**Hand-over note: visit to the builder of a wafer inspection station**

They need a prealigner for 200 mm wafers, an open module on the station's deck. Their arm delivers each wafer roughly placed. The inspection stage needs it centred, with its notch at a known angle. They take 60 a year.

**Wafers:** 200 ±0.2 mm across, 0.725 mm thick, notch 1 mm deep. They arrive up to 3 mm off centre. Only the back and rim may be touched, the rim with 5 N at most.

**Result:** centre within 0.5 mm, notch within 0.2°, 12 s a wafer without the arm's own time.

**Fixed by the station**
- The arm sets down at one point and picks up at another, 253 mm to its left. At both, the wafer's underside is 256 mm above the deck.
- Four M5 mounting points, 256 x 131 mm. The front pair is reached from above, the back pair from below. The pick-up centre lies 13 mm right of the left pair and 79.5 mm behind the front pair.
- Room: 530 long, 360 deep, 320 mm high, moving parts and wafer included, hoses and cables apart.
- The station supplies 24 V, 5 V, ±12 V, motor drivers, control, guards, interlocks, air at 4 bar and vacuum at -80 kPa, both also switched by its own valves where we ask. Signals share one 40-way plug.
- We also carry the air valve for their arm's gripper.

**Surroundings:** clean room, 20 to 25 °C. No drive, rail or grease may sit above the wafer. A power cut must start no stroke. One technician lifts the module in, so 10 kg at most.

**Money:** €4,000 to build, and no more than €3,000 of special tooling in all.

**Our side:** we are a small milling and turning shop. One fitter builds each module with hand tools and a surface plate.

# The design

Sizes are in mm. Heights count from the deck, x from the pick-up centre toward the loading point, y to the back.

## What the wafer asks for

A wafer weighs 0.053 kg, so forces are small. Position, cleanliness and clearances govern. The wafer must be taken at 256 high, centred, carried 253, turned, and offered at 256 again. The 64 left above it must hold whatever reads the notch.

## Getting the wafer from one point to the other

**1. A passive carriage between two lifting chucks.**
- *A swing arm* pivoting midway has a radius of 126.5. Its wafer sweeps from -100 to +226.5, or 326.5 of the 360 depth, which leaves 33.5 for the detector's mast and all else that must stand beside its path.
- *One travelling chuck* that also lifts and turns would drag motor leads, air and vacuum hoses through 253 for every wafer.
- The chosen carriage has no wires or hoses. The price is a lift at each end.

**2. Belt drive on a size 12 rail.** A 20-tooth, 3 mm pulley moves 60 a turn, so 120 mm/s needs 2 turns a second. A 2 mm lead screw would need 60. The wafer lies loose on three acetal rests and two fluororubber pads, so the laden ramp is 0.6 m/s², which needs a friction of only 0.06.

**3. A U cut-out 62 wide in the 4 mm carriage plate.** Both chucks are 34 across and pass with 14 on each side. The plate ends at y 70.5, which leaves the rim at y 100 free for reading.

## Centring without pinching

**4. Two facing arcs.** A passive tapered ring must admit 200.2, so a 199.8 wafer would lie 0.4 loose, and only its own 0.5 N would slide it home. Instead, a PEEK guide on the carriage and an acetal jaw close from both sides. They stand 200 apart when shut, which leaves the smallest wafer 0.2 of play along the rail.

**5. The guide waits 4 back.** At the ends of its arc this leaves the largest wafer about 3.2 (3.9 x cos 35°), just enough for an arrival 3 off.

**6. A spring shuts the jaw; air only opens it.** The cylinder pulls through a collar behind a fork, so it cannot push the jaw onto the wafer. The spring gives 0.13 N/mm: 1.0 N at 8 of stretch, 4.1 N at full opening.

**7. The jaw rides on the lift table.** At a fixed height level with the wafer it would block the carriage. Lowered, its top is at 232, under the plate's 233.

## Two lifts, two different drives

**8. The table has a stepper and a Tr8 x 2 screw,** because it needs three heights: 0, 10.25 for centring and 27 for loading. The lead angle is about 5° (2 / (π x 7)), so at any friction above about 0.09 the screw holds itself without current.

**9. The turning head has an air cylinder,** because it needs only two heights. One stop rod fixes both ends of its 25 stroke. At 4 bar a 10 mm bore gives 31 N against about 6 N of head weight (estimated). The valve latches, so a power cut starts no stroke.

## Finding the notch

**10. A 3:1 belt to the spindle.** A 0.9° motor in half-steps then turns the chuck 0.15° a step. Direct drive would give 0.45°.

**11. Light through the rim.** Infrared diodes (not in the model yet) go below, and a photodiode sits above. A split cell, 10 square and centred at radius 99.5, reads rim and notch. The detector's underside is at 262.5, 5.8 above the raised wafer. Dowelled joints in its support keep it over the rim, and slots in the upper arm adjust it along x.

**12. Vacuum under the middle.** The chuck's 30 mm dish at -80 kPa holds with about 57 N.

## A frame without moulds or patterns

**13. Screwed 6061 plates, bars and posts.** €3,000 of tooling spread over more than fifty aluminium shapes is under €60 each, which buys no patterns or moulds. Steel is ruled out by mass: about 2.5 kg of base and posts would become 7.3 kg and bring the module past 13 kg.

**14. The tops of three feet are the level datum.** Posts, head column and lift plate stand on them, so one fitter can square the frame on a surface plate.

**15. Shared pieces hold the cost down.** Carriage and table use the same motor, both lifts the same size 9 rail, and both stations the same chuck and hub.

## Making

- **Frame, slides, brackets, housings:** milled 6061, mostly black anodised. Mating seats are cut in one holding where they must agree. Most inside corners are rounded for the cutter.
- **Round spacers, pillars, hubs and collar:** 6061 bar, turned or sawn.
- **Spindle, table stem, idler pin, spring posts, pad cups, stop rod, rod cap:** 303 bar. The spindle is gun-drilled and its journals ground.
- **Flag, nut plate, cylinder plate, valve brackets, side sheet, top stop, jaw catch:** laser-cut, bent where needed.
- **Wafer contacts:** turned or milled acetal and PEEK.
- **Jaw spring and circuit boards:** coiled 304 wire; soldered FR4.
- **Bought:** motors, rails, cylinders, valves, bearings, belts, pulleys, lead screw, ball bush, seals, grip pads, light switches, fittings and screws.

## Assembly

1. Screw feet, angles and posts together on the surface plate.
2. Build the spindle head on the bench, its endless belt fitted with both pulleys in it. Dowel and screw it to the column.
3. Build the beam with rail, motor, belt, idler and saddle. Bolt it to the front posts.
4. Build the table lift and valves on the lift plate, stand it on the right foot and bolt it on.
5. Fit mast, jaw, lamp, carriage plate and detector. Set them to a 200 mm gauge disc.
6. Set the washer on the jaw's collar 0.5 behind the fork.
7. Lay hoses and harness, leak-test, set the throttles, and cycle dummy wafers.

## Check against the brief

| Target | Verdict |
|---|---|
| 200 ±0.2 wafers, 3 off centre | Met on nominal sizes; 3.2 available, 3.1 after a belt half-step; measure the guide's waiting place, which can go 2.5 further back |
| Back and rim only, 5 N | Met for spring force, 4.1 N at most; the belt can push the guide with up to 50 N, so the table's vacuum must be gone first; closing impact to be tested |
| Centre within 0.5 | To be tested; play in the arcs is 0.2 along the rail and about 0.4 across it, and a belt half-step is 0.15 |
| Notch within 0.2° | To be tested; the step is 0.15° |
| 12 s | To be tested; moves total 8.5 s, or 9.6 s with a second turn, which leaves 2.4 s for vacuum and settling |
| Points 253 apart, 256 high | Met: 229 + 27 and 231 + 25 |
| Mounting points | Met: x -13 and 243, y -79.5 and 51.5; front from above, back from below |
| Room 530 x 360 x 320 | Met: 497 x 318 x 286 with wafer and carriage travel |
| 10 kg | Met on an estimate of 8.5 kg; to be weighed |
| Nothing greasy above the wafer | Met; all drives and rails lie below it: the fixed ones end at 224, the wafer stays at 239 or higher |
| Clean room, 20 to 25 °C | Warmth moves the 253 by 0.03; cleanliness not shown: pipe away the head valve's exhaust and count particles |
| Power cut starts no stroke | Met for the head; table to be tested for creep; the jaw follows the station's own air valve, which must latch too (still to be asked) |
| 40-way plug, gripper valve | Met: 16 + 18 + 2 + 4 = 40 pins; a latching 5/2 valve is fitted |
| €4,000, tooling €3,000 | Not costed, to be priced at 60 a year; no moulds or patterns, but drilling jigs, soft jaws, the valve brackets' forming tools and a gauge disc are needed |

**Weak spots still open**
- Carriage and chuck have no brake and can be pushed out of place without current; the station must then find both again. If air fails, a check valve holds the head, which sinks slowly as it leaks; the arm must heed its upper switch.
- The lowered jaw clears the carriage by 1, and by 0.5 where its switch trips. The station's interlock must keep the two apart.
- During centring the wafer is only 0.25 above the rests. An estimated 2 mrad of table tilt uses about 0.17 of that at the pads. Measure the tilt; the guide's wall allows 0.5 more height.
- In a dead stop at 120 mm/s the wafer slides about 3 (v²/2µg at a friction of 0.25) and must be centred again.
- The split photodiode's pad numbers must be checked against its data sheet before boards are ordered.

design.py (build123d, millimetres) builds the pieces and their assembly, and ends with product, the parts list, where each made piece names the folder of its shop programs. Its other words: bodies: what moves as one, the first standing still; joins: how the copies of a body hold; joints: a tree, each at 0 in the pose drawn; after: joints that move first; stops: copies that meet at the end of a range; couples: gears, screws, belts and cables; followers: pushed along until they touch; springs: their two ends; order: each copy with the way it comes from, and how far; show: about six seconds of the product at work; stands: false if it is held, hung or bolted down; mounted: what a wall, door or bench holds; part_of: the larger machine; yearly: how many are made in a year; spec: the ratings, loads, sizes and flows of such a product; drives: what moves each axis; tools: tool points with their payload; unit: two parts of one bought reducer or screw; harnesses: wires and cables with their ends, holds and runs, cut to length. Part 1 of 6:

FILE: design.py
"""200 mm wafer prealigner: lift table with centring jaw, belt-driven carriage, turning chuck and notch detector."""
import math
from collections import defaultdict, namedtuple

from build123d import *


# Places are measured from the floor under the turning chuck: x along the rail, y to the back, z up.
# A Room gives a piece's three spans; the piece's own origin is the low corner of its Room.
Room = namedtuple("Room", "x y z")
Screws = namedtuple("Screws", "kind d length points way grip sink reach copies washers")
RIGHT, LEFT, BACK, FRONT, UP, DOWN = (1, 0, 0), (-1, 0, 0), (0, 1, 0), (0, -1, 0), (0, 0, 1), (0, 0, -1)
ADD, CUT = Mode.ADD, Mode.SUBTRACT
STANDING = (Align.CENTER, Align.CENTER, Align.MIN)

# ---- Standard screws
# Set screws, and all screws on moving pieces, go in with a clean-room thread locker
PITCH = {2: 0.4, 2.5: 0.45, 3: 0.5, 4: 0.7, 5: 0.8, 8: 1}
CLEARANCE = {2: 2.4, 2.5: 2.9, 3: 3.4, 4: 4.5, 5: 5.5}
COUNTERBORE = {2: 4.3, 2.5: 6, 3: 6.2, 4: 8, 5: 10}
CAP_HEAD = {2.5: (4.5, 2), 3: (5.5, 2.5), 4: (7, 3), 5: (8.5, 4)}  # diameter, key
PAN_HEAD = {2: (4, 1.6), 2.5: (5, 2.1), 3: (5.6, 2.4)}  # diameter, height
SUNK_HEAD, SOCKET_SUNK_HEAD = {3: 6}, {3: (6.7, 2)}  # diameter; diameter, key
NUT_M3, NUT_M4 = (3, 5.5, 2.4), (4, 7, 3.2)  # thread, across flats, height
WASHER = {2.5: (2.7, 6, 0.5), 3: (3.2, 7, 0.5), 4: (4.3, 9, 0.8)}  # bore, diameter, thickness
FASTENERS = defaultdict(list)  # the places of each size of screw and washer


def mid(span):
    return (span[0] + span[1]) / 2


def width(span):
    return span[1] - span[0]


def about(centre, size):
    return (centre - size / 2, centre + size / 2)


def along(point, way, distance):
    return tuple(p + w * distance for p, w in zip(point, way))


def against(way):
    return tuple(-w for w in way)


def facing(point, way, across=None):
    """The place at point whose z runs along way, and whose x along across."""
    return Plane(origin=point, x_dir=across or (BACK if abs(way[0]) == 1 else UP if way[0] else RIGHT), z_dir=way).location


def bolt_circle(d, count, z, first=0):
    turns = [math.radians(first) + k * math.tau / count for k in range(count)]
    return [(d / 2 * math.cos(turn), d / 2 * math.sin(turn), z) for turn in turns]


def corner(room):
    return Pos(room.x[0], room.y[0], room.z[0])


def within(room, point):
    """A point of the machine, measured from a piece's own corner."""
    return tuple(p - span[0] for p, span in zip(point, room))


def listed(name, places):
    first = len(FASTENERS[name]) + 1
    FASTENERS[name] += places
    return [f"{name}-{first + k}" for k in range(len(places))]


def screws(kind, d, length, points, way, grip=0, sink=0, washer=False):
    """Screws that enter a face at points, heads toward way, through a thickness of grip with counterbores sink deep."""
    lift = WASHER[d][2] if washer else 0
    washers = listed(f"Washer M{d}", [facing(along(p, way, -sink), way) for p in points]) if washer else []
    copies = listed(f"{kind} screw M{d}x{length}", [facing(along(p, way, lift - sink), way) for p in points])
    return Screws(kind, d, length, points, way, grip, sink, length + sink - lift, copies, washers)


# ---- Bought units
Guide = namedtuple("Guide", "rail_w rail_h waist pitch sink height gap block_w block_l steel_l holes_along holes_across thread_depth")
GUIDE_12 = Guide(12, 8, 10, 25, 4.5, 13, 3, 27, 34.7, 21.7, 15, 20, 3.5)
GUIDE_9 = Guide(9, 6.5, 7.4, 20, 3.5, 10, 2, 20, 29, 19, 10, 15, 3)
RAIL_SEAT_W, RAIL_SEAT_DEPTH = 10, 1  # a size 9 rail is pushed against one edge of this groove
BLOCK_LIP = 2  # what rides on a rail block is squared by a lip this high, pushed against the block's datum side
Motor = namedtuple("Motor", "side length front rear holes pilot_d pilot_h shaft_d shaft_l")
ROUND_MOTOR, MOTOR_FLANGE = Motor(56.4, 52, 8, 9, 47.1, 38.1, 1.6, 6.35, 24), 4.5  # NEMA 23 face
SQUARE_MOTOR = Motor(38, 34, 8.5, 10, 31, 22, 2, 5, 22)  # NEMA 17 holes
FLAT, FLAT_L = 0.5, 3.5  # depth and length of the flat under a set screw
BEARING_688, BEARING_685, BEARING_625 = (8, 10.6, 16, 5), (5, 6.9, 11, 5), (5, 8.5, 16, 5)  # bore, inner ring, outside, width
Wave = namedtuple("Wave", "bore d thickness fitted free newtons")
WAVE_688, WAVES = Wave(12.8, 15.6, 0.2, 1, 1.7, 20), 3
Belt = namedtuple("Belt", "pitch width back land tooth root tip")
BELT_3M, BELT_2M = Belt(3, 6, 0.8, 0.38, 1.1, 1.7, 1.0), Belt(2, 6, 0.4, 0.25, 0.7, 1.1, 0.6)
PULLEY_FACE, PULLEY_FLANGE = 7, 1
Ram = namedtuple("Ram", "stroke length front_cap rear_cap front_port rear_port rod_out seam")  # measured from the shoulder
JAW_RAM, HEAD_RAM = Ram(25, 78.5, 26.5, 10.5, 21.5, 73, 16.5, 12), Ram(30, 86, 33, 11, 12, 80, 22, 18.5)
RAM_BORE, RAM_TUBE, RAM_D, RAM_PISTON, RAM_SEAM_W = 10, 11, 12, 6, 0.8
RAM_NOSE_D, RAM_NOSE_L, RAM_NUT_AF, RAM_NUT_H = 8, 8, 11, 3
RAM_ROD_D, RAM_ROD_PLAIN = 4, 9  # the rod's thread begins this far from the shoulder
PORT_D, PORT_THREAD, PORT_DEPTH, AIRWAY, FITTING_AF = 5, 3, 4, 2, 7  # M5 air port
BARB_L, PUSH_IN_L, ADAPTER_L, ELBOW_H, ELBOW_L, TEE_ARM, TEE_D = 8, 12, 10, 5.5, 9, 18, 11.5
BLANK_D, BLANK_H, BLANK_KEY = 8, 2, 2.5  # head of the screw plug in a spare port
LARGE_HOSE, SMALL_HOSE = 6, 4
THROTTLE_BODY, THROTTLE_OUTLET, THROTTLE_NEEDLE = Room((-4.5, 9), (-4, 4), (6, 25.5)), 5, 11
SILENCER_D, SILENCER_Z = 9, (4, 16)  # of the throttle in the head valve's exhaust
VALVE_W, VALVE_H, VALVE_BODY, VALVE_L = 23, 15, 32, 58
VALVE_PORTS = {"P": (1, 14.5), "R": (1, 26), "A": (-1, 20), "B": (-1, 10)}  # side, height over the foot
VALVE_PIN_AT, VALVE_PIN_D, VALVE_PIN_RECESS = (-9.5, -VALVE_H / 2, 23.5), 2, (3.5, 1)
VALVE_WINDOW, VALVE_NOTCH = Room(about(-VALVE_W / 2, 1), about(0, 8.5), (36, 42)), (6, 1)  # diameter and depth of the nail notch in the coil's cover
SWITCH_SIDE, SWITCH_H, SWITCH_HOLES, SWITCH_TABS, SWITCH_PORT = 24, 12, 18.5, 9, (5.5, 18, 6)
FORK, FORK_SLOT, FORK_FLOOR = Room(about(0, 13.7), (3, 8), (-10, 0)), 5, 2.5  # slotted light switch, on its board
FORK_PINS = (10.5, 2.5)  # across the slot, and along it
SOCKET_L, SOCKET_H, SOCKET_PITCH, SOCKET_PINS = 11.5, 6.5, 2.5, 9.2  # JST XH, side entry; its pins stand this far behind its mouth
SOCKET_FOOT = (1.5, 2)  # width and length of the two feet behind the pins
BOARD_HOLE = {2: 2.2, 3: 3.2}
PLUG_L, PLUG_W, PLUG_H, PLUG_PITCH, PLUG_WAYS = 55, 6, 10, 2.54, 40
CLIP_BASE, CLIP_BORE, CLIP_BAND, CLIP_WALL = (11, 18), 8, 6, 1
HOOK_X, HOOK_H, HOOK_MOUTH, HOOK_BAND = (-4, 14), 9, 3, 5
MOUNT_SIDE, MOUNT_H, WIDE_TIE, NARROW_TIE, TIE_T = 13, 4, 4.5, 2.5, 1  # cable ties and their mounts
JOURNAL, PRESS, SLIP = 0.004, 0.01, 0.02  # interference under a bearing (k5) and round one (N7), and what comes off a shaft for a slip fit
DOWEL_D, DOWEL_L, DOWEL_SEAT, DOWEL_OUT = 2.5, 8, 2.48, 3  # a dowel in a blind seat stands out this far
INSERT_M3 = (3, 4, 4)  # thread, diameter, length
END_THREAD = 7  # depth of the threads in the ends of posts and caps
CORNER = 3  # inside corners that an end mill leaves
DRILL_POINT = 140  # degrees

# ---- Base frame
# The tops of the feet are the datum for level: every post, the head's column and the lift plate stand on them.
FOOT_Y, FOOT_Z = (-99, 95), (0, 7)
TOE_ROOT = 6.5  # the outer feet reach under the front posts with a toe
LEFT_FOOT, MIDDLE_FOOT, RIGHT_FOOT = (Room(x, FOOT_Y, FOOT_Z) for x in ((-55, 24), (91, 138), (205, 281)))
DECK = FOOT_Z[1]
ANGLE_Z, ANGLE_WALL, ANGLE_ROOT = (DECK, 67), 8, 3
FRONT_ANGLE, BACK_ANGLE = Room((-67, 285), (FOOT_Y[0], -69), ANGLE_Z), Room((-55, 285), (41, 71), ANGLE_Z)
WALL_Y, LEDGE_Z = BACK_ANGLE.y[1], DECK + ANGLE_WALL
FRONT_ANGLE_SCREWS, BACK_ANGLE_SCREWS = (screws("Cap", 4, 14, [(x, y, LEDGE_Z) for x in (-34, 4, 100, 129, 222, 264)], UP, ANGLE_WALL) for y in (-75, 47))
# The host's M5 screws go down through the front angle, and up through its deck into the feet at the back
FRONT_MOUNTS, BACK_MOUNTS = ([(x, y, LEDGE_Z) for x in (-13, 243)] for y in (-79.5, 51.5))
MOUNT_D = 5
POST_SCREW_Z = (30, 58)
FRONT_POST_X, FRONT_POST_W, FRONT_POST_HEAD, FRONT_POST_HOLES = (-50, 232), 24, 8, 37
FRONT_POST = Room(about(FRONT_POST_X[0], 48), (-111, FOOT_Y[0]), (DECK, 152))
FRONT_POST_SCREWS = screws("Cap", 4, 20, [(x, FRONT_POST.y[0], z) for x in FRONT_POST_X for z in POST_SCREW_Z], FRONT, width(FRONT_POST.y), washer=True)
LAMP_POST, MIDDLE_POST = Room((-56.5, -17.5), (WALL_Y, 79), (DECK, 171)), Room((119, 157.5), (WALL_Y, 79), (DECK, 167))
LAMP_POST_SCREWS, MIDDLE_POST_SCREWS = (screws("Cap", 4, 16, [(mid(post.x), post.y[1], z) for z in POST_SCREW_Z], BACK, width(post.y), washer=True) for post in (LAMP_POST, MIDDLE_POST))

# ---- Rail beam and belt
BEAM = Room((-75, 313), (-118, -88), (FRONT_POST.z[1], 208))
CHANNEL, BEAM_TOE_Y = Room(BEAM.x, (-110, BEAM.y[1]), (160, 196)), FRONT_POST.y[1]
BEAM_SCREWS = screws("Cap", 4, 14, [(x, mid(FRONT_POST.y), BEAM.z[0] - FRONT_POST_HEAD) for post in FRONT_POST_X for x in about(post, FRONT_POST_HOLES)], DOWN, FRONT_POST_HEAD)
RAIL_X, RAIL_Y = (-30, 295), mid(BEAM.y)
RAIL_SCREWS = screws("Cap", 3, 10, [(mid(RAIL_X) + 2 * GUIDE_12.pitch * k, RAIL_Y, BEAM.z[1] + GUIDE_12.rail_h) for k in range(-3, 4)], UP, GUIDE_12.rail_h, GUIDE_12.sink)
SPARE_RAIL_HOLES = [(x + GUIDE_12.pitch, y, z) for x, y, z in RAIL_SCREWS.points[:-1]]
GAUGE_HOLES = [(x, y, BEAM.z[1]) for x in (-29.5, 300) for y in about(RAIL_Y, 22)]
END_STOP_X, END_STOP_D, END_STOP_BORE, END_STOP_H = (-34.5, 300), 6, 3.2, 17
END_STOP_SCREWS = screws("Pan", 3, 25, [(x, RAIL_Y, BEAM.z[1] + END_STOP_H) for x in END_STOP_X], UP, END_STOP_H)
IDLER_X, DRIVE_X, BELT_Y, BELT_Z = -30, 285, -101, mid(BEAM.z)
DRIVE_TEETH, DRIVE_FLANGE_D, DRIVE_HUB = 20, 23, (14, 6.5)  # 60 mm a turn
BELT_LINE = BELT_Z + DRIVE_TEETH * BELT_3M.pitch / math.tau
MOTOR_SPACER = Room(about(DRIVE_X, 56), (-122, BEAM.y[0]), BEAM.z)
DRIVE_MOTOR_SCREWS = screws("Cap", 4, 16, [(x, MOTOR_SPACER.y[0] - MOTOR_FLANGE, z) for x in about(DRIVE_X, ROUND_MOTOR.holes) for z in about(BELT_Z, ROUND_MOTOR.holes)], FRONT, MOTOR_FLANGE + width(MOTOR_SPACER.y))
MOTOR_TIE_Y = -140
IDLER_PLATE, IDLER_RECESS, IDLER_BOSS_D, IDLER_PIN_SEAT = Room(about(IDLER_X, 30), (BEAM.y[1], -85), (BEAM.z[0], 204)), (13, 1.5), 6.8, 3
IDLER_Y = about(BELT_Y, 2 * BEARING_685[3])
IDLER_PLATE_SCREWS = screws("Pan", 3, 8, [(x, IDLER_PLATE.y[1], z) for x in about(IDLER_X, 21) for z in (156, 200)], BACK, width(IDLER_PLATE.y))
IDLER_PIN_SCREW = screws("Pan", 3, 12, [(IDLER_X, IDLER_PLATE.y[1] - IDLER_RECESS[1], BELT_Z)], BACK, IDLER_PLATE.y[1] - IDLER_Y[1])

# ---- Carriage
WAFER_R, NEST_X, TABLE_X = 100, 138, 253  # 200 mm wafer; its centre on the carriage, and on the table
LOADING_GAP = 4  # the guide waits this far from the wafer's place until the wafer is level with it
AT_CHUCK, AT_TABLE, AT_LOADING = -NEST_X, TABLE_X - NEST_X, TABLE_X - NEST_X + LOADING_GAP  # the carriage's stations
CARRIAGE = Room((125.5, 255.5), (-117, 70.5), (233, 237))
CUTOUT_X, CUTOUT_W = 155, 62
BLOCK_X = 147
SADDLE, SADDLE_TONGUE = Room((130, 171.5), (-117, -85), (BEAM.z[1] + GUIDE_12.height, CARRIAGE.z[0])), (222, 228.5)
SADDLE_LIP = Room(SADDLE.x, (RAIL_Y + GUIDE_12.block_w / 2, SADDLE.y[1]), (SADDLE.z[0] - BLOCK_LIP, SADDLE.z[0]))
# Urethane on both ends of the saddle stops an overrun at full speed and thrust within 1.4; where it first touches, belt clamp and arm still have 3 to go.
BUFFER_D, BUFFER_H, BUFFER_Z = (7, 6), 4, 224.5
CARRIAGE_RANGE = (END_STOP_X[0] + END_STOP_D / 2 + BUFFER_H - SADDLE.x[0], END_STOP_X[1] - END_STOP_D / 2 - BUFFER_H - SADDLE.x[1])
SADDLE_SCREWS = screws("Cap", 3, 8, [(x, y, SADDLE.z[1]) for x in about(BLOCK_X, GUIDE_12.holes_along) for y in about(RAIL_Y, GUIDE_12.holes_across)], UP, width(SADDLE.z), 7)
CARRIAGE_SCREWS, BELT_ARM_SCREWS, FLAG_SCREWS = (screws("Pan", 2.5, 6, [(x, y, CARRIAGE.z[1]) for x in xs for y in ys], UP, width(CARRIAGE.z), 2)
                                                  for xs, ys in (((161, 182, 216), (-113, -89)), ((129.5,), (-79, -69.5)), ((177, 184), (-65.5,))))
BELT_ARM = Room((121, 133), (-82, -59), (BELT_LINE + BELT_3M.back, CARRIAGE.z[0]))
BELT_ARM_TOP, BELT_ARM_W = 195, 8
BELT_ARM_NECK = about(150.5, BELT_ARM_W)  # cranked round the idler plate
BELT_CLAMP = Room((141, 150), about(BELT_Y, 15), (185, BELT_LINE - BELT_3M.land))
BELT_CLAMP_SCREWS = screws("Cap", 2.5, 10, [(mid(BELT_CLAMP.x), y, BELT_CLAMP.z[0]) for y in about(BELT_Y, 9.5)], DOWN, BELT_ARM.z[0] - BELT_CLAMP.z[0])
FLAG, FLAG_T, FLAG_W, FLAG_WEB_Y, FLAG_CRANK_Z = Room((137, 186.5), (-96.5, -61), (141.25, CARRIAGE.z[0])), 1.5, 12, -73, (148, 178)
NUT_PLATE = Room((FLAG.x[1] - FLAG_W, FLAG.x[1]), about(FLAG_SCREWS.points[0][1], 8), (228.5, FLAG.z[1] - FLAG_T))
GUIDE, GUIDE_SHOULDER, GUIDE_TIP_R, GUIDE_BEVEL = Room((219.5, 255.5), (-62, 62), (CARRIAGE.z[1], 242)), 20, 1.5, (1.5, 45)
GUIDE_R = WAFER_R + 0.1  # that of the largest wafer
GUIDE_CENTRE_X = NEST_X + WAFER_R - GUIDE_R
GUIDE_SCREWS = screws("Pan", 3, 6, [(251, y, GUIDE.z[1]) for y in (-30, 30)], UP, width(GUIDE.z), 2.5)
DOWELS = [(251, y, CARRIAGE.z[0]) for y in (-20, 20)]
REST_Z, REST_D, PAD_D, PAD_CUP_D, PAD_CUP_FLOOR = (236, 239), 10.5, 9.5, 15.5, 1
PAD_SEAT_D, PAD_VENT = PAD_D + 0.1, (1.2, 0.3)  # width and depth of the slot across pad and cup
REST_SCREWS = screws("Pan", 2, 4, [(x, y, REST_Z[1]) for x, y in ((132.5, 38.5), (152.5, 38.5), (132.5, -38.5))], UP, width(REST_Z), 2)
PAD_SCREWS = screws("Pan", 2, 3, [(220, y, REST_Z[1]) for y in (-30, 30)], UP, width(REST_Z) + PAD_CUP_FLOOR, width(REST_Z))  # they bear on the cups, inside the rubber

# ---- Sensor boards: light switch underneath, socket on top, origin between the two screws
BOARD_T, SENSOR_BOARD_X, SENSOR_BOARD_Y, SENSOR_HOLES, SENSOR_PAD = 1.6, (-8.5, 8.5), (-14.5, 10), 12, 5.5
FORK_AT, VANE_T, VANE_H = mid(FORK.y), 1.5, 3
SLIDE_SENSOR_Y, SLIDE_SENSOR_Z = -101, FLAG.z[0] + FLAG_T / 2
SLIDE_SENSOR_X = [FLAG.x[0] + FLAG_W / 2 + side * FORK_AT + station for station, side in ((AT_CHUCK, -1), (AT_LOADING, 1))]
SENSOR_HANGER = Room(about(SLIDE_SENSOR_X[0], SENSOR_PAD), (-110, SLIDE_SENSOR_Y - BOARD_T), (133, BEAM.z[0]))
HANGER_FOOT = Room((SENSOR_HANGER.x[0], SLIDE_SENSOR_X[0] + 15), (BEAM.y[0], SENSOR_HANGER.y[0]), (148, BEAM.z[0]))
HANGER_SCREWS = screws("Pan", 2.5, 8, [(x, mid(HANGER_FOOT.y), HANGER_FOOT.z[0]) for at in SLIDE_SENSOR_X for x in (at + 1, at + 11)], DOWN, width(HANGER_FOOT.z))
SLIDE_BOARD_SCREWS = screws("Pan", 2, 6, [(x, SLIDE_SENSOR_Y, z) for x in SLIDE_SENSOR_X for z in about(SLIDE_SENSOR_Z, SENSOR_HOLES)], BACK, BOARD_T)

# ---- Spindle head: column, guide frame and air lift
HEAD_LIFT, HEAD_SPARE = 25, 2  # the stop rod ends both strokes; with the head down, the piston has this much left
HEAD_COLUMN = Room((-54, -36), (-14, 14), (DECK, 176))
COLUMN_LEG_X = (HEAD_COLUMN.x[0], -42)
HEAD_COLUMN_SCREWS = screws("Cap", 4, 12, [(mid(COLUMN_LEG_X), y, 0) for y in (-10, 10)], DOWN, DECK, 4.3)
COLUMN_DOWELS = [(mid(COLUMN_LEG_X), y, DECK) for y in (-3.5, 3.5)]
GUIDE_FRAME, FRAME_SHOULDER, FRAME_TAB_X, FRAME_NOTCH_X = Room((-30, 29), (25, 34), (125, 188)), (14, 181.5), 10, -11
FRAME_WING = Room((GUIDE_FRAME.x[0], -22), (-13, GUIDE_FRAME.y[0]), (146, GUIDE_FRAME.z[1]))
FRAME_BOSS = Room((HEAD_COLUMN.x[1], FRAME_WING.x[0]), (-13, 13), (FRAME_WING.z[0], 175))
FRAME_REBATE = Room((7, GUIDE_FRAME.x[1]), (GUIDE_FRAME.y[0], 30), (GUIDE_FRAME.z[0], 157.5))  # the sensor arms lie in it, clear of the rising head
FRAME_SCREWS = screws("Cap", 4, 20, [(HEAD_COLUMN.x[0], 0, z) for z in (153, 167)], LEFT, width(HEAD_COLUMN.x), 6)
FRAME_DOWELS = [(HEAD_COLUMN.x[1], y, z) for y, z in zip(about(0, 19), (150, 165))]  # keep the spindle upright and on the carriage's line
HEAD_RAIL_Y, HEAD_RAIL_Z = GUIDE_FRAME.y[0] + RAIL_SEAT_DEPTH, (131, GUIDE_FRAME.z[1])
HEAD_RAIL_SCREWS = screws("Cap", 3, 8, [(0, HEAD_RAIL_Y - GUIDE_9.rail_h, mid(HEAD_RAIL_Z) + GUIDE_9.pitch * k) for k in (-1, 0, 1)], FRONT, GUIDE_9.rail_h, GUIDE_9.sink)
TOP_STOP_GAP = 1.5  # the top stop only keeps the block on its rail while the head is off
HEAD_BLOCK_Z = HEAD_RAIL_Z[1] - TOP_STOP_GAP - HEAD_LIFT - GUIDE_9.block_l / 2
TOP_STOP = Room((-14, 14), (18, GUIDE_FRAME.y[1]), (GUIDE_FRAME.z[1], 190))
TOP_STOP_SCREWS = screws("Cap", 3, 8, [(x, mid(GUIDE_FRAME.y), TOP_STOP.z[1]) for x in (-9.5, 9.5)], UP, width(TOP_STOP.z), washer=True)
STOP_BRACKET = Room((10.5, 16), (20, GUIDE_FRAME.y[0]), (158, FRAME_SHOULDER[1]))
STOP_LUG = Room((15, 26), (14.5, GUIDE_FRAME.y[0]), (176, FRAME_SHOULDER[1]))
STOP_BRACKET_SCREWS = screws("Pan", 2.5, 12, [(mid(STOP_BRACKET.x), GUIDE_FRAME.y[1], z) for z in (162.5, 174)], BACK, width(GUIDE_FRAME.y), 2)
STOP_ROD_AT, STOP_ROD_TOP, STOP_ROD_D, STOP_ROD_THREAD, ROD_HEAD_D = (20.5, 19), 195, 4, (3, 6), 7
STOP_ROD_RELIEF = (2.2, 1.2)  # diameter and width of the thread's run-out
HEAD_BUFFER = (STOP_ROD_D, 7, 3)  # a urethane washer on the stop rod meets the bracket at the top: bore, diameter, height
TOMMY_D, TOMMY_DROP = 2, 4  # a cross hole by which the stop rod and the rod cap are tightened
HEAD_RAM_AT, HEAD_RAM_TURN, ROD_CAP_TOP = (-28, -20), 215, 200
RAM_PLATE, RAM_PLATE_NOTCH = Room((-41, -19), (-30, 11), (143, FRAME_WING.z[0])), (-35, -15)
RAM_PLATE_SCREWS = screws("Cap", 3, 8, [(mid(FRAME_WING.x), y, RAM_PLATE.z[0]) for y in (-7, 6)], DOWN, width(RAM_PLATE.z))

# ---- Spindle head: housing, spindle and its drive
HOUSING = Room((-17, 12), (-17, HEAD_RAIL_Y - GUIDE_9.height), (136, 164))
NECK_D, NECK_TOP, SPIGOT_D, HOUSING_BORE, HOUSING_CORNER = 34, 210, 22, 10, 3.5
HOUSING_TOE, HOUSING_EAR = Room((HOUSING.x[1], 27), HOUSING.y, (HOUSING.z[0], STOP_LUG.z[0] - HEAD_BUFFER[2] - HEAD_LIFT)), (16.5, 23.5)
HOUSING_LUG = Room((-33, -14), (-25, -15), (158, 162))  # clamped on the cylinder's rod between a nut and the rod cap
HOUSING_LIP = Room((HOUSING.x[0], -GUIDE_9.block_w / 2), (HOUSING.y[1], HOUSING.y[1] + BLOCK_LIP), (HOUSING.z[0], HOUSING_LUG.z[1]))
HOUSING_SCREWS = screws("Cap", 3, 30, [(x, HOUSING.y[0], z) for x in about(0, GUIDE_9.holes_across) for z in about(HEAD_BLOCK_Z, GUIDE_9.holes_along)], FRONT, width(HOUSING.y), 5.5)
SPIN_MOTOR_X, SPIN_BELT_Z, SPINDLE_TEETH, PINION_TEETH = 49.7, 123, 54, 18  # 3:1, belt 174 long
SPINDLE_FLANGE_D, SPINDLE_HUB, PINION_FLANGE_D, PINION_HUB = 36, (30, 4.5), 14.5, (13, 5)
MOTOR_PLATE, HEAD_VANE = Room((HOUSING.x[0], 70), (-19, 19), (133, HOUSING.z[0])), (41, 35)
MOTOR_PLATE_SCREWS = screws("Cap", 3, 8, [(x, y, MOTOR_PLATE.z[0]) for x, y in ((22, -11), (-13, -13))], DOWN, width(MOTOR_PLATE.z))
TOE_SCREW = screws("Cap", 3, 16, [(19, 11, HOUSING_TOE.z[1])], UP, width(HOUSING_TOE.z), washer=True)
SPIN_MOTOR_SCREWS = screws("Cap", 3, 6, [(x, y, MOTOR_PLATE.z[0]) for x in about(SPIN_MOTOR_X, SQUARE_MOTOR.holes) for y in about(0, SQUARE_MOTOR.holes)], DOWN, width(MOTOR_PLATE.z))
CHUCK_D, CHUCK_H, CHUCK_TOP, CHUCK_HOLE, CHUCK_SOCKET = 34, 8, 231, 4.5, 6
CHUCK_DISH = (30, 0.2)  # spreads the vacuum under the wafer
CHUCK_SEAL_CORD, CHUCK_GROOVE = 1, (9.6, 1.4)  # an O-ring round the shaft, in a recess that the hub closes
HUB_D, HUB_H = 28, 8  # the metal hub on whose face each chuck is screwed
HUB_HOLES = bolt_circle(19, 3, 0, first=-45)
SPINDLE_D, SPINDLE_BORE, SHOULDER_D, SPINDLE_TOP = 8, 4.2, 10, CHUCK_TOP - CHUCK_H + CHUCK_SOCKET
TIP_D, TIP_Z, TIP_BORE, TIP_BORE_L = 5, (111, 118), 3, 24
# Both spindle bearings slide in one bore. The lower rests on its floor; a wave washer under the cap presses on the upper.
SPINDLE_BEARING_Z, RING_RELIEF = (158, 202.5), (12, 1)
WAVE_Z = SPINDLE_BEARING_Z[1] + BEARING_688[3]
BEARING_CAP_Z, BEARING_CAP_BORE, BEARING_CAP_CIRCLE = (WAVE_Z + WAVE_688.fitted, 214), 8.5, 25
BEARING_CAP_SCREWS = screws("Cap", 2.5, 8, bolt_circle(BEARING_CAP_CIRCLE, 3, BEARING_CAP_Z[1]), UP, BEARING_CAP_Z[1] - NECK_TOP, 2.6)
FEED_D, FEED_Z, FEED_ARM_Z, FEED_ARM_W, FEED_POST_X, SPACER_D = 11, (106.5, 117.5), (111.5, 115), 8, 23, 6
# A bush centres the feed on the spindle's tip before its screw is tightened, and shuts in the O-ring, which is squeezed 10% and runs in PFPE grease.
FEED_BUSH, FEED_SEAL_CORD, FEED_GROOVE, FEED_BORE = (TIP_D + 0.03, 8, 4), 1.5, (7.7, 2), (TIP_D + 0.5, 7)
FEED_BUSH_Z = FEED_Z[1] - FEED_BUSH[2]
FEED_SEAL_Z = FEED_BUSH_Z - FEED_GROOVE[1] / 2
FEED_SCREW = screws("Cap", 3, 30, [(FEED_POST_X, 0, FEED_ARM_Z[0])], DOWN, HOUSING.z[0] - FEED_ARM_Z[0])
HEAD_SENSOR_Y, HEAD_SENSOR_Z = 40, [mid(MOTOR_PLATE.z) - FORK_AT + lift for lift in (0, HEAD_LIFT + 0.5)]
SENSOR_ARM = Room((13, HEAD_VANE[0] + SENSOR_BOARD_X[1]), (FRAME_REBATE.y[0], HEAD_SENSOR_Y), about(HEAD_SENSOR_Z[0], SENSOR_PAD))
SENSOR_CRANK_X, SENSOR_TIP_Y, VANE_GAP = 32, 32, 6
SENSOR_ARM_SCREWS = screws("Pan", 2.5, 6, [(x, GUIDE_FRAME.y[1], z) for z in HEAD_SENSOR_Z for x in (17, 25)], BACK, GUIDE_FRAME.y[1] - FRAME_REBATE.y[1], 2)
HEAD_BOARD_SCREWS = screws("Pan", 2, 6, [(x, HEAD_SENSOR_Y + BOARD_T, z) for z in HEAD_SENSOR_Z for x in about(HEAD_VANE[0], SENSOR_HOLES)], BACK, BOARD_T)

# ---- Lamp
SHELF, SHELF_NOTCH = Room((-59.5, 16), (HEAD_COLUMN.y[0], 114), (HEAD_COLUMN.z[1], 181.5)), (-35.5, 35)
SHELF_BLOCK = Room((-56, -21), (59, WALL_Y), (154, SHELF.z[0]))
SHELF_BLOCK_SCREWS = screws("Cap", 4, 16, [(x, LAMP_POST.y[1], 161.5) for x in (-49, -28.5)], BACK, width(LAMP_POST.y), washer=True)
SHELF_SCREWS = screws("Cap", 3, 12, [(x, y, SHELF.z[1]) for x, y in ((-43, -10), (-43, 10), (-50, 65), (-38, 65))], UP, width(SHELF.z), washer=True)
HOOD, HOOD_WALL = Room((-32, 18.5), (24, 114), (205.5, 230)), 2.5
HOOD_SLIT_Y, HOOD_SLIT_W = (40, 106), 6
RAY_Y = (50, 75, WAFER_R)  # three light rays: the outer one meets the rim, the inner ones tell the wafer's size
HOOD_POSTS, HOOD_POST_D, HOOD_POST_STEP = ((-22.5, 109), (7.5, 109)), (8.5, 5), 203
HOOD_SCREWS = screws("Cap", 2.5, 8, [(x, y, HOOD.z[1]) for x, y in HOOD_POSTS], UP, HOOD_WALL, washer=True)
LAMP_BOARD, LAMP_PILLARS, LAMP_SOCKET_X = Room((-28, 13), (30, 105), (211, 211 + BOARD_T)), ((-22, 40), (-24, 99), (8, 99)), -7.5
PILLAR_SCREWS = screws("Cap", 3, 8, [(x, y, SHELF.z[0]) for x, y in HOOD_POSTS + LAMP_PILLARS], DOWN, width(SHELF.z), 3.2)
LAMP_BOARD_SCREWS = screws("Pan", 3, 6, [(x, y, LAMP_BOARD.z[1]) for x, y in LAMP_PILLARS[1:]], UP, BOARD_T)
HOOD_FRONT_SCREW = screws("Socket countersunk", 3, 25, [(*LAMP_PILLARS[0], HOOD.z[1])], UP, HOOD.z[1] - LAMP_BOARD.z[0])  # through a spacer and the board; the carriage passes over it

# ---- Detector
STEP_PLATE = Room((105, 159.5), (38, 117.5), (MIDDLE_POST.z[1], 177))
STEP_SCREWS = screws("Cap", 4, 14, [(x, mid(MIDDLE_POST.y), STEP_PLATE.z[1]) for x in about(mid(MIDDLE_POST.x), 20)], UP, width(STEP_PLATE.z), 4.3)
MAST, WAIST_W, WAIST_Z = Room((105, 135), (106.5, STEP_PLATE.y[1]), (STEP_PLATE.z[1], 273)), 20, (248.5, 260.5)
MAST_SCREWS = screws("Cap", 4, 20, [(x, mid(MAST.y), STEP_PLATE.z[0]) for x in about(mid(MAST.x), 20)], DOWN, width(STEP_PLATE.z), washer=True)
LOWER_ARM = Room((61, MAST.x[1]), (78.5, MAST.y[1]), (MAST.z[1], 278.5))
LOWER_ARM_SCREWS = screws("Cap", 3, 12, [(x, mid(MAST.y), LOWER_ARM.z[1]) for x in about(mid(MAST.x), 20)], UP, width(LOWER_ARM.z), washer=True)
# Two dowels in each joint keep the detector over the rim
STEP_DOWELS = [(x, mid(MIDDLE_POST.y), STEP_PLATE.z[0]) for x in about(mid(MIDDLE_POST.x), 32)]
MAST_DOWELS, ARM_DOWELS = ([(x, mid(MAST.y), z) for x in about(mid(MAST.x), 10)] for z in MAST.z)
UPPER_ARM, ARM_SLOT, ARM_POCKET_W = Room((28, 78), LOWER_ARM.y, (LOWER_ARM.z[1], 284)), 3, 8.5
ARM_LEG = Room((UPPER_ARM.x[0], 33), (UPPER_ARM.y[0], 113), (270, UPPER_ARM.z[0]))
UPPER_ARM_SCREWS = screws("Cap", 3, 8, [(67, mid(UPPER_ARM.y) + 14 * k, UPPER_ARM.z[1]) for k in (-1, 0, 1)], UP, width(UPPER_ARM.z), 3, washer=True)
DETECTOR, DETECTOR_FLOOR, DETECTOR_SIDE, DETECTOR_FRONT = Room((-29.5, UPPER_ARM.x[0]), (25, 113), (262.5, 281.5)), 267, 5, 2.5
DETECTOR_SCREWS = screws("Cap", 3, 10, [(ARM_LEG.x[1], y, 274.5) for y in (83, 95.5, 108)], RIGHT, width(ARM_LEG.x), washer=True)
FILTER, FILTER_LEDGE, FILTER_RELIEF = Room((-21, 9), (30, 106), (264.5, 265.5)), 1.5, 4
DETECTOR_BOARD, DETECTOR_CORNER, DETECTOR_WAYS = Room((-28, 22.5), (28.5, 112), (270, 270 + BOARD_T)), 2, 16
DETECTOR_MOUTH = (-6.25, 99.7)  # of the socket
RIM_CELL, RIM_CELL_Y, RIM_CARRIER = 10, 99.5, (16.5, 14.5, 1.3)
DETECTOR_COVER, COVER_LIP = Room((-33, 27.5), (24.5, 118), (265, UPPER_ARM.z[1])), 3
COVER_SCREWS = screws("Countersunk", 3, 18, [(x, y, DETECTOR_COVER.z[1]) for x, y in ((19, 89), (19, 39), (-24.5, 59))], UP, DETECTOR_COVER.z[1] - DETECTOR_BOARD.z[0])

# ---- Lift table
TABLE_TOP, TABLE_LIFT, OVERRUN = 229, 27, 1.5  # the buffers lie this far beyond both working heights
TABLE_RANGE, TABLE_BUFFER = (-OVERRUN, TABLE_LIFT + OVERRUN), (17, 22, 2)  # urethane rings round the screw: bore, diameter, height
CENTRING_LIFT = REST_Z[1] + 0.25 - TABLE_TOP  # the wafer is just off the rests, level with the upright walls of guide and jaw
LIFT_PLATE = Room((190, 290), (WALL_Y, 80), (DECK, 202))
LIFT_PLATE_SCREWS, LIFT_SLOT = screws("Cap", 5, 12, [(x, LIFT_PLATE.y[1], z) for x in (229.5, 267.5) for z in (32.5, 60)], BACK, width(LIFT_PLATE.y), 5), 5.5
SIGHT_HOLES, SIGHT_D = ((224.5, 158), (259, 83.5)), 19
HARNESS_ARM, HARNESS_ARM_KNEES, HARNESS_ARM_CHIN = Room((LIFT_PLATE.x[0], 193), (-40, WALL_Y), (156, 208)), (-18, -2), 172
HARNESS_FOOT = Room((HARNESS_ARM.x[0], 199.5), (66, WALL_Y), (HARNESS_ARM.z[0], LIFT_PLATE.z[1]))
HARNESS_ARM_SCREWS = screws("Cap", 3, 12, [(196, HARNESS_FOOT.y[0], z) for z in (159.5, 173.5)], FRONT, width(HARNESS_FOOT.y))
SIDE_SHEET, SHEET_LEDGE, SHEET_RELIEF = Room((LIFT_PLATE.x[1], 292), (-40, LIFT_PLATE.y[1]), (12, LIFT_PLATE.z[1])), (304, 20), 6
SIDE_SHEET_SCREWS = screws("Pan", 3, 8, [(SIDE_SHEET.x[1], mid(LIFT_PLATE.y), z) for z in (30, 85, 160)], RIGHT, width(SIDE_SHEET.x), washer=True)
SHEET_TAB_Z = (180, 192)  # a tab under the ledge, whose screw takes the host's bonding lead
TAB_SCREW = screws("Cap", 3, 6, [(299.5, SIDE_SHEET.y[0], mid(SHEET_TAB_Z))], FRONT, width(SIDE_SHEET.x), washer=True)
TABLE_RAIL_X, TABLE_RAIL_Y, TABLE_RAIL_Z, TABLE_BLOCK_Z = 210.5, WALL_Y + RAIL_SEAT_DEPTH, (127, LIFT_PLATE.z[1]), 156.5
TABLE_RAIL_SCREWS = screws("Cap", 3, 8, [(TABLE_RAIL_X, TABLE_RAIL_Y - GUIDE_9.rail_h, mid(TABLE_RAIL_Z) + GUIDE_9.pitch * (k - 1.5)) for k in range(4)], FRONT, GUIDE_9.rail_h, GUIDE_9.sink)
LEAD_AT, LEAD_D, LEAD, LEAD_END_D, LEAD_Z, LEAD_THREAD_Z = (252, 42), 8, 2, 5, (146, 224), (160, 209)
LEAD_FLOAT, LEAD_RELIEF = 0.1, 12  # the lower bearing carries the table; the upper one meets its shoulder after this float
NUT_FLANGE, NUT_BARREL, NUT_HOLES = (22, 3.5), (10, 5.5), 17
SCREW_POST = Room((233, 263), (59, WALL_Y), (126, 208))
SCREW_POST_SCREWS = screws("Cap", 4, 12, [(mid(SCREW_POST.x), LIFT_PLATE.y[1], z) for z in (141, 179, 194)], BACK, width(LIFT_PLATE.y), 4.3)
POST_LUG = Room(about(LEAD_AT[0], TABLE_BUFFER[1]), (LEAD_AT[1] - TABLE_BUFFER[1] / 2, SCREW_POST.y[0]), (153, LEAD_THREAD_Z[0]))
TABLE_ARM_Z = (POST_LUG.z[1] + TABLE_BUFFER[2] + OVERRUN + NUT_FLANGE[1], SCREW_POST.z[1] - TABLE_BUFFER[2] - TABLE_RANGE[1])
POST_CAP = Room(SCREW_POST.x, (POST_LUG.y[0], WALL_Y), (SCREW_POST.z[1], 217))
POST_CAP_SCREWS = screws("Cap", 3, 16, [(x, 66, POST_CAP.z[1]) for x in about(mid(POST_CAP.x), 21)], UP, width(POST_CAP.z), washer=True)
MOTOR_SHELF = Room(about(LEAD_AT[0], 56), (14, WALL_Y), (120, SCREW_POST.z[0]))
MOTOR_SHELF_SCREWS = screws("Cap", 3, 10, [(x, y, MOTOR_SHELF.z[0]) for x, y, _ in POST_CAP_SCREWS.points], DOWN, width(MOTOR_SHELF.z), 3.2)
SHELF_DOWELS, CAP_DOWELS = ([(x, POST_CAP_SCREWS.points[0][1], z) for x in about(mid(SCREW_POST.x), 10)] for z in SCREW_POST.z)  # keep motor and bearings in line
LIFT_MOTOR_SCREWS = screws("Cap", 4, 10, [(x, y, MOTOR_SHELF.z[0] - MOTOR_FLANGE) for x in about(LEAD_AT[0], ROUND_MOTOR.holes) for y in about(LEAD_AT[1], ROUND_MOTOR.holes)], DOWN, MOTOR_FLANGE)
COUPLING_D, COUPLING_Z = 14, (137, 152.5)
KNOB_D, KNOB_HUB_D, KNOB_Z, KNOB_T = 28, 12, (217.5, LEAD_Z[1]), 1.5
TABLE_SLIDE = Room((199.5, 223.5), (52.5, TABLE_RAIL_Y - GUIDE_9.height), (146, TABLE_ARM_Z[1]))
SLIDE_LIP = Room((TABLE_RAIL_X + GUIDE_9.block_w / 2, TABLE_SLIDE.x[1]), (TABLE_SLIDE.y[1], TABLE_SLIDE.y[1] + BLOCK_LIP), TABLE_SLIDE.z)
TABLE_VANE = (275, (38, 49))
TABLE_ARM = ((227.5, 55, 4), (266, 55, 2), (266, TABLE_VANE[1][0], CORNER), *((TABLE_VANE[0] + VANE_T / 2, y) for y in (TABLE_VANE[1][0], 28)),
             *((x, -8, 4) for x in about(TABLE_X, -18)))
OUTRIGGER = Room((136, 228), (8, 22), TABLE_ARM_Z)  # the part of the slide that carries the jaw
HARNESS_NOTCH = about(mid(OUTRIGGER.y), width(OUTRIGGER.y) + 4), OUTRIGGER.z[0] - 2 * OVERRUN  # its way through the harness arm
TABLE_SLIDE_SCREWS = screws("Cap", 3, 12, [(x, TABLE_SLIDE.y[0], z) for x in about(TABLE_RAIL_X, GUIDE_9.holes_across) for z in about(TABLE_BLOCK_Z, GUIDE_9.holes_along)], FRONT, width(TABLE_SLIDE.y))
NUT_SCREWS = screws("Cap", 3, 10, [(LEAD_AT[0], y, TABLE_ARM_Z[1]) for y in about(LEAD_AT[1], NUT_HOLES)], UP, width(TABLE_ARM_Z), 3.5)
STEM_D, STEM_NOSE = 12, HUB_H + CHUCK_SOCKET - 0.5  # the chuck's hub seats on its shoulder
TABLE_SENSOR_Y, DOWN_TRIP = 54, 0.5  # the lower switch trips only this near the bottom, where the jaw is under the carriage
TABLE_SENSOR_Z = (TABLE_ARM_Z[0] + DOWN_TRIP - FORK_AT, TABLE_ARM_Z[0] + VANE_H / 2 + TABLE_LIFT + FORK_AT)
SENSOR_BRIDGE, BRIDGE_WEB = Room((265, 284), (TABLE_SENSOR_Y + BOARD_T, WALL_Y), (TABLE_SENSOR_Z[0] - SENSOR_PAD / 2, TABLE_SENSOR_Z[1] + SENSOR_PAD / 2)), 5
BRIDGE_SCREWS = screws("Pan", 3, 12, [(x, WALL_Y - BRIDGE_WEB, 189.5) for x in (268.5, 276.5)], FRONT, BRIDGE_WEB)
TABLE_BOARD_SCREWS = screws("Pan", 2, 6, [(x, TABLE_SENSOR_Y, z) for z in TABLE_SENSOR_Z for x in about(TABLE_VANE[0], SENSOR_HOLES)], FRONT, BOARD_T)

# ---- Centring jaw: it rides on the table, so that it rises level with the carriage's guide; its cylinder stands still
JAW_TRAY, TRAY_FLOOR, TRAY_WALL = Room((121.5, 181), (-42, OUTRIGGER.y[1]), (OUTRIGGER.z[1], 217)), (195, 203), 5
TRAY_GAP_Y, TRAY_SPARE_HOLE = (-30, 7), (139.5, -5, TRAY_FLOOR[1])  # the left wall is two lugs, one for each rod
TRAY_SCREWS = screws("Cap", 4, 20, [(x, mid(OUTRIGGER.y), TRAY_FLOOR[1]) for x in (149, 168)], UP, TRAY_FLOOR[1] - JAW_TRAY.z[0], 14)
TRAY_DOWELS = [(x, mid(OUTRIGGER.y), JAW_TRAY.z[0]) for x in (140, 177)]
JAW_BRACKET = Room((JAW_TRAY.x[0], 157), (23.5, 52), (STEP_PLATE.z[1], 184))
BRACKET_EAR, BRACKET_HOLE = Room((150, 154), (JAW_BRACKET.y[0], 40), (JAW_BRACKET.z[1], 218)), RAM_NOSE_D + 0.2
JAW_BRACKET_SCREWS = screws("Cap", 4, 16, [(x, 46, JAW_BRACKET.z[1]) for x in (130, 152)], UP, width(JAW_BRACKET.z), washer=True)
JAW_RAM_Y, JAW_AXIS_Z, JAW_ROD_Y, JAW_ROD_D = 32, 211, (14.5, -36), 4
JAW_ROD_SCREWS = screws("Set", 3, 4, [(JAW_TRAY.x[1] - TRAY_WALL / 2, y, JAW_TRAY.z[1]) for y in JAW_ROD_Y], UP)
# A long ball bush guides the slider on the rod beside the cylinder; a slot on the far rod only keeps it level, so that it cannot jam
BUSH_D, BUSH_L, SLIDER_SLOT = 8, 23, (JAW_ROD_D + 0.1, 9)
JAW_SLIDER = Room(about(164, BUSH_L), (JAW_TRAY.y[0], 20.5), (205, 221))
JAW_TRAVEL = JAW_SLIDER.x[0] - JAW_TRAY.x[0] - TRAY_WALL  # a little more than the cylinder's stroke, so that the fork bears only the spring
JAW_STOP_SCREW = screws("Set", 4, 12, [(JAW_SLIDER.x[1] + 12, 0, JAW_AXIS_Z)], RIGHT)
JAW_PLATE = Room((142, 178), (-45, 40.5), (JAW_SLIDER.z[1], 226))
# The cylinder's rod only pulls, by a collar behind a fork as long as the table's stroke: air opens the jaw, and a spring shuts it.
JAW_CATCH, CATCH_GAP, CATCH_ROOT_Z = Room((183.5, 185.5), about(JAW_RAM_Y, 17), (179.5, 227)), RAM_ROD_D + 1, JAW_AXIS_Z + 2 * OVERRUN
SLIDE_WASHER = (RAM_ROD_D + 0.3, 12, 0.5)  # on the collar's face
COLLAR_PLAY = 0.5  # the collar is set this far behind the shut jaw's fork, so that the stop screw alone places the jaw
ROD_COLLAR_D, ROD_COLLAR_L = 12, 5.5

ROD_COLLAR_X = about(JAW_CATCH.x[1] + COLLAR_PLAY + SLIDE_WASHER[2] + ROD_COLLAR_L / 2, ROD_COLLAR_L)
# The spring pulls with 0.13 N a mm: 1.0 N with the jaw shut, and 4.1 N, or 780 MPa in its hooks, with it open.
SPRING_WIRE, SPRING_D, SPRING_COILS, SPRING_FREE, SPRING_TUNNEL = 0.6, 8, 22, 27.5, 10
SPRING_Y, SPRING_Z, SPRING_POST_X = -11, mid((TRAY_FLOOR[1], JAW_PLATE.z[0])), (145.5, JAW_TRAY.x[1] - TRAY_WALL / 2)
POST_D, POST_H, POST_NECK, POST_SHANK = 5, 11, (2, 1.5), (3, 4.5)
SPRING_POSTS = [((x, SPRING_Y, z), way) for x, z, way in zip(SPRING_POST_X, (JAW_PLATE.z[0], TRAY_FLOOR[1]), (DOWN, UP))]
SPRING_X = about(mid(SPRING_POST_X), width(SPRING_POST_X) + POST_NECK[0] + SPRING_WIRE)  # its hooks lie in the posts' necks
JAW_PLATE_SCREWS = screws("Pan", 3, 8, [(x, y, JAW_PLATE.z[1]) for x, y in ((169, 8.5), (164.5, -27))], UP, width(JAW_PLATE.z), 2.5)  # sunk, as the wafer passes over them
CATCH_SCREWS = screws("Pan", 2.5, 8, [(JAW_CATCH.x[1], y, mid(JAW_PLATE.z)) for y in about(JAW_RAM_Y, 9)], RIGHT, width(JAW_CATCH.x))
JAW, JAW_SHOULDER, JAW_LEDGE = Room((JAW_PLATE.x[0], 180), (-57, 57), (JAW_PLATE.z[1], 232)), 14, (4, 2)  # the ledge passes under the wafer's rim
JAW_SCREWS = screws("Pan", 3, 8, [(147.5, y, JAW.z[1]) for y in (-30, 30)], UP, width(JAW.z), 2.5)
JAW_GAUGE_X, GAUGE_D = (147.5, 172.5), 2.5  # holes for the setting gauge's pins

# ---- Air and vacuum
MANIFOLD, MANIFOLD_PORT_Y = Room((-48, -34), (FRONT_ANGLE.y[1], -15), (DECK, 21)), [-21 - 14 * k for k in range(4)]
MANIFOLD_SCREWS = screws("Cap", 3, 10, [(mid(MANIFOLD.x), y, 0) for y in (-28, -56)], DOWN, DECK, 3.2)
VACUUM_POST, VACUUM_PORT_Z = Room((91, 105), (-66, -49), (DECK, 78)), 71.5
VACUUM_POST_SCREWS = screws("Cap", 3, 10, [(mid(VACUUM_POST.x), y, 0) for y in about(mid(VACUUM_POST.y), 9)], DOWN, DECK, 3.2)
TEE_BLOCK, TEE_PORT_Z = Room((195, 214), (LIFT_PLATE.y[1], 90), (70.5, 92)), 85.5
TEE_BLOCK_SCREWS = screws("Cap", 3, 12, [(x, TEE_BLOCK.y[1], 76) for x in about(mid(TEE_BLOCK.x), 10)], BACK, width(TEE_BLOCK.y), 3)
HAT_L, HAT_CROWN, HAT_H, HAT_T, HAT_HOLES, HAT_CORNER, VALVE_HOLES = 41, 16, 6, 1.2, 30, 5, 14
OUTER_HAT, INNER_HAT = facing((213.5, LIFT_PLATE.y[1], 126.5), BACK), facing((211, WALL_Y, 88), FRONT, UP)  # the inner valve
OUTER_HAT_SCREWS, INNER_HAT_SCREWS = (screws("Cap", 3, 6, [tuple((hat * Pos(0, y, HAT_T)).position) for y in about(0, HAT_HOLES)], way, HAT_T) for hat, way in ((OUTER_HAT, BACK), (INNER_HAT, FRONT)))
OUTER_VALVE_SCREWS, INNER_VALVE_SCREWS = (screws("Pan", 2.5, 6, [tuple((hat * Pos(x, 0, HAT_H - HAT_T)).position) for x in about(0, VALVE_HOLES)], way, HAT_T) for hat, way in ((OUTER_HAT, FRONT), (INNER_HAT, BACK)))
VACUUM_SWITCH = facing((275.5, LIFT_PLATE.y[1], 159), BACK)
SWITCH_SCREWS = screws("Pan", 2.5, 16, [tuple((VACUUM_SWITCH * Pos(u, u, SWITCH_H)).position) for u in about(0, SWITCH_HOLES)], BACK, SWITCH_H)

# ---- Places of the turned and bought pieces
DRIVE_MOTOR, LIFT_MOTOR = facing((DRIVE_X, MOTOR_SPACER.y[0], BELT_Z), BACK), facing((*LEAD_AT, MOTOR_SHELF.z[0]), UP, FRONT)
SPIN_MOTOR = facing((SPIN_MOTOR_X, 0, MOTOR_PLATE.z[1]), DOWN)
DRIVE_PULLEY, IDLER_PULLEY = facing((DRIVE_X, BELT_Y, BELT_Z), FRONT), facing((IDLER_X, BELT_Y, BELT_Z), FRONT)
SMALL_BEARINGS = [facing((IDLER_X, BELT_Y, BELT_Z), way) for way in (FRONT, BACK)]
LEAD_BEARINGS = [facing((*LEAD_AT, z), way) for z, way in zip(LEAD_THREAD_Z, (DOWN, UP))]
TABLE_BUFFERS = [facing((*LEAD_AT, POST_LUG.z[1]), UP), facing((*LEAD_AT, POST_CAP.z[0]), DOWN)]
DOWEL_PAIRS = [  # after the guide's pair: the piece that they are pressed into, their places, and the way that they stand out
    ("Screw post-1", SHELF_DOWELS, DOWN), ("Screw post-1", CAP_DOWELS, UP), ("Table slide-1", TRAY_DOWELS, UP), ("Head column-1", COLUMN_DOWELS, DOWN),
    ("Middle post-1", STEP_DOWELS, UP), ("Step plate-1", MAST_DOWELS, UP), ("Detector mast-1", ARM_DOWELS, UP), ("Guide frame-1", FRAME_DOWELS, LEFT)]
CHUCKS = [Pos(0, 0, CHUCK_TOP - CHUCK_H), Pos(TABLE_X, 0, TABLE_TOP - CHUCK_H)]
HEAD_CYLINDER = Pos(*HEAD_RAM_AT, RAM_PLATE.z[0]) * Rot(0, 0, HEAD_RAM_TURN)
JAW_CYLINDER = facing((BRACKET_EAR.x[0], JAW_RAM_Y, JAW_AXIS_Z), RIGHT, BACK)
THROTTLES = [facing((BRACKET_EAR.x[0] - port, JAW_RAM_Y + RAM_D / 2, JAW_AXIS_Z), BACK, side) for port, side in ((JAW_RAM.rear_port, RIGHT), (JAW_RAM.front_port, LEFT))]
ELBOWS = [throttle * Pos(THROTTLE_OUTLET, 0, THROTTLE_BODY.z[1]) * Rot(0, 0, turn) for throttle, turn in zip(THROTTLES, (140, -15))]
ELBOWS += [HEAD_CYLINDER * facing((RAM_D / 2, 0, -port), RIGHT, barb) for port, barb in ((HEAD_RAM.front_port, DOWN), (HEAD_RAM.rear_port, BACK))]
VALVES = [hat * Pos(0, 0, HAT_H) for hat in (OUTER_HAT, INNER_HAT)]
OUTER_PORTS, INNER_PORTS = ({name: valve * facing((side * VALVE_W / 2, 0, z), (side, 0, 0)) for name, (side, z) in VALVE_PORTS.items()} for valve in VALVES)
CHECK_VALVE, INLET_THROTTLE = INNER_PORTS["P"], facing(INNER_PORTS["A"].position, DOWN, FRONT)
LARGE_BARBS = [OUTER_PORTS["P"] * Pos(0, 0, ADAPTER_L), OUTER_PORTS["R"] * Pos(0, 0, ADAPTER_L), OUTER_PORTS["A"], OUTER_PORTS["B"], CHECK_VALVE * Pos(0, 0, ADAPTER_L)]
TEE_PORTS = [((TEE_BLOCK.x[1], mid(TEE_BLOCK.y), TEE_PORT_Z), RIGHT), ((TEE_BLOCK.x[0], mid(TEE_BLOCK.y), TEE_PORT_Z), LEFT), ((mid(TEE_BLOCK.x), mid(TEE_BLOCK.y), TEE_BLOCK.z[1]), UP)]
SMALL_BARBS = [facing((0, 0, FEED_Z[0]), DOWN), facing((TABLE_X, 0, TABLE_ARM_Z[0]), DOWN), INLET_THROTTLE * Pos(THROTTLE_OUTLET, 0, THROTTLE_BODY.z[1]), INNER_PORTS["B"],
               *(facing(*port) for port in TEE_PORTS)]
MANIFOLD_PORTS = [((x, y, mid(MANIFOLD.z)), way) for x, way in zip(MANIFOLD.x, (LEFT, RIGHT)) for y in MANIFOLD_PORT_Y]
VACUUM_PORTS = [((x, mid(VACUUM_POST.y), VACUUM_PORT_Z), way) for x, way in zip(VACUUM_POST.x, (LEFT, RIGHT))]
GAUGE_PORT = ((mid(VACUUM_POST.x), mid(VACUUM_POST.y), VACUUM_POST.z[1]), UP)
PUSH_INS = [facing(*port) for port in MANIFOLD_PORTS + VACUUM_PORTS]
AIR_TEE = Pos(168.5, 103, 21) * Rot(0, -13, 0)
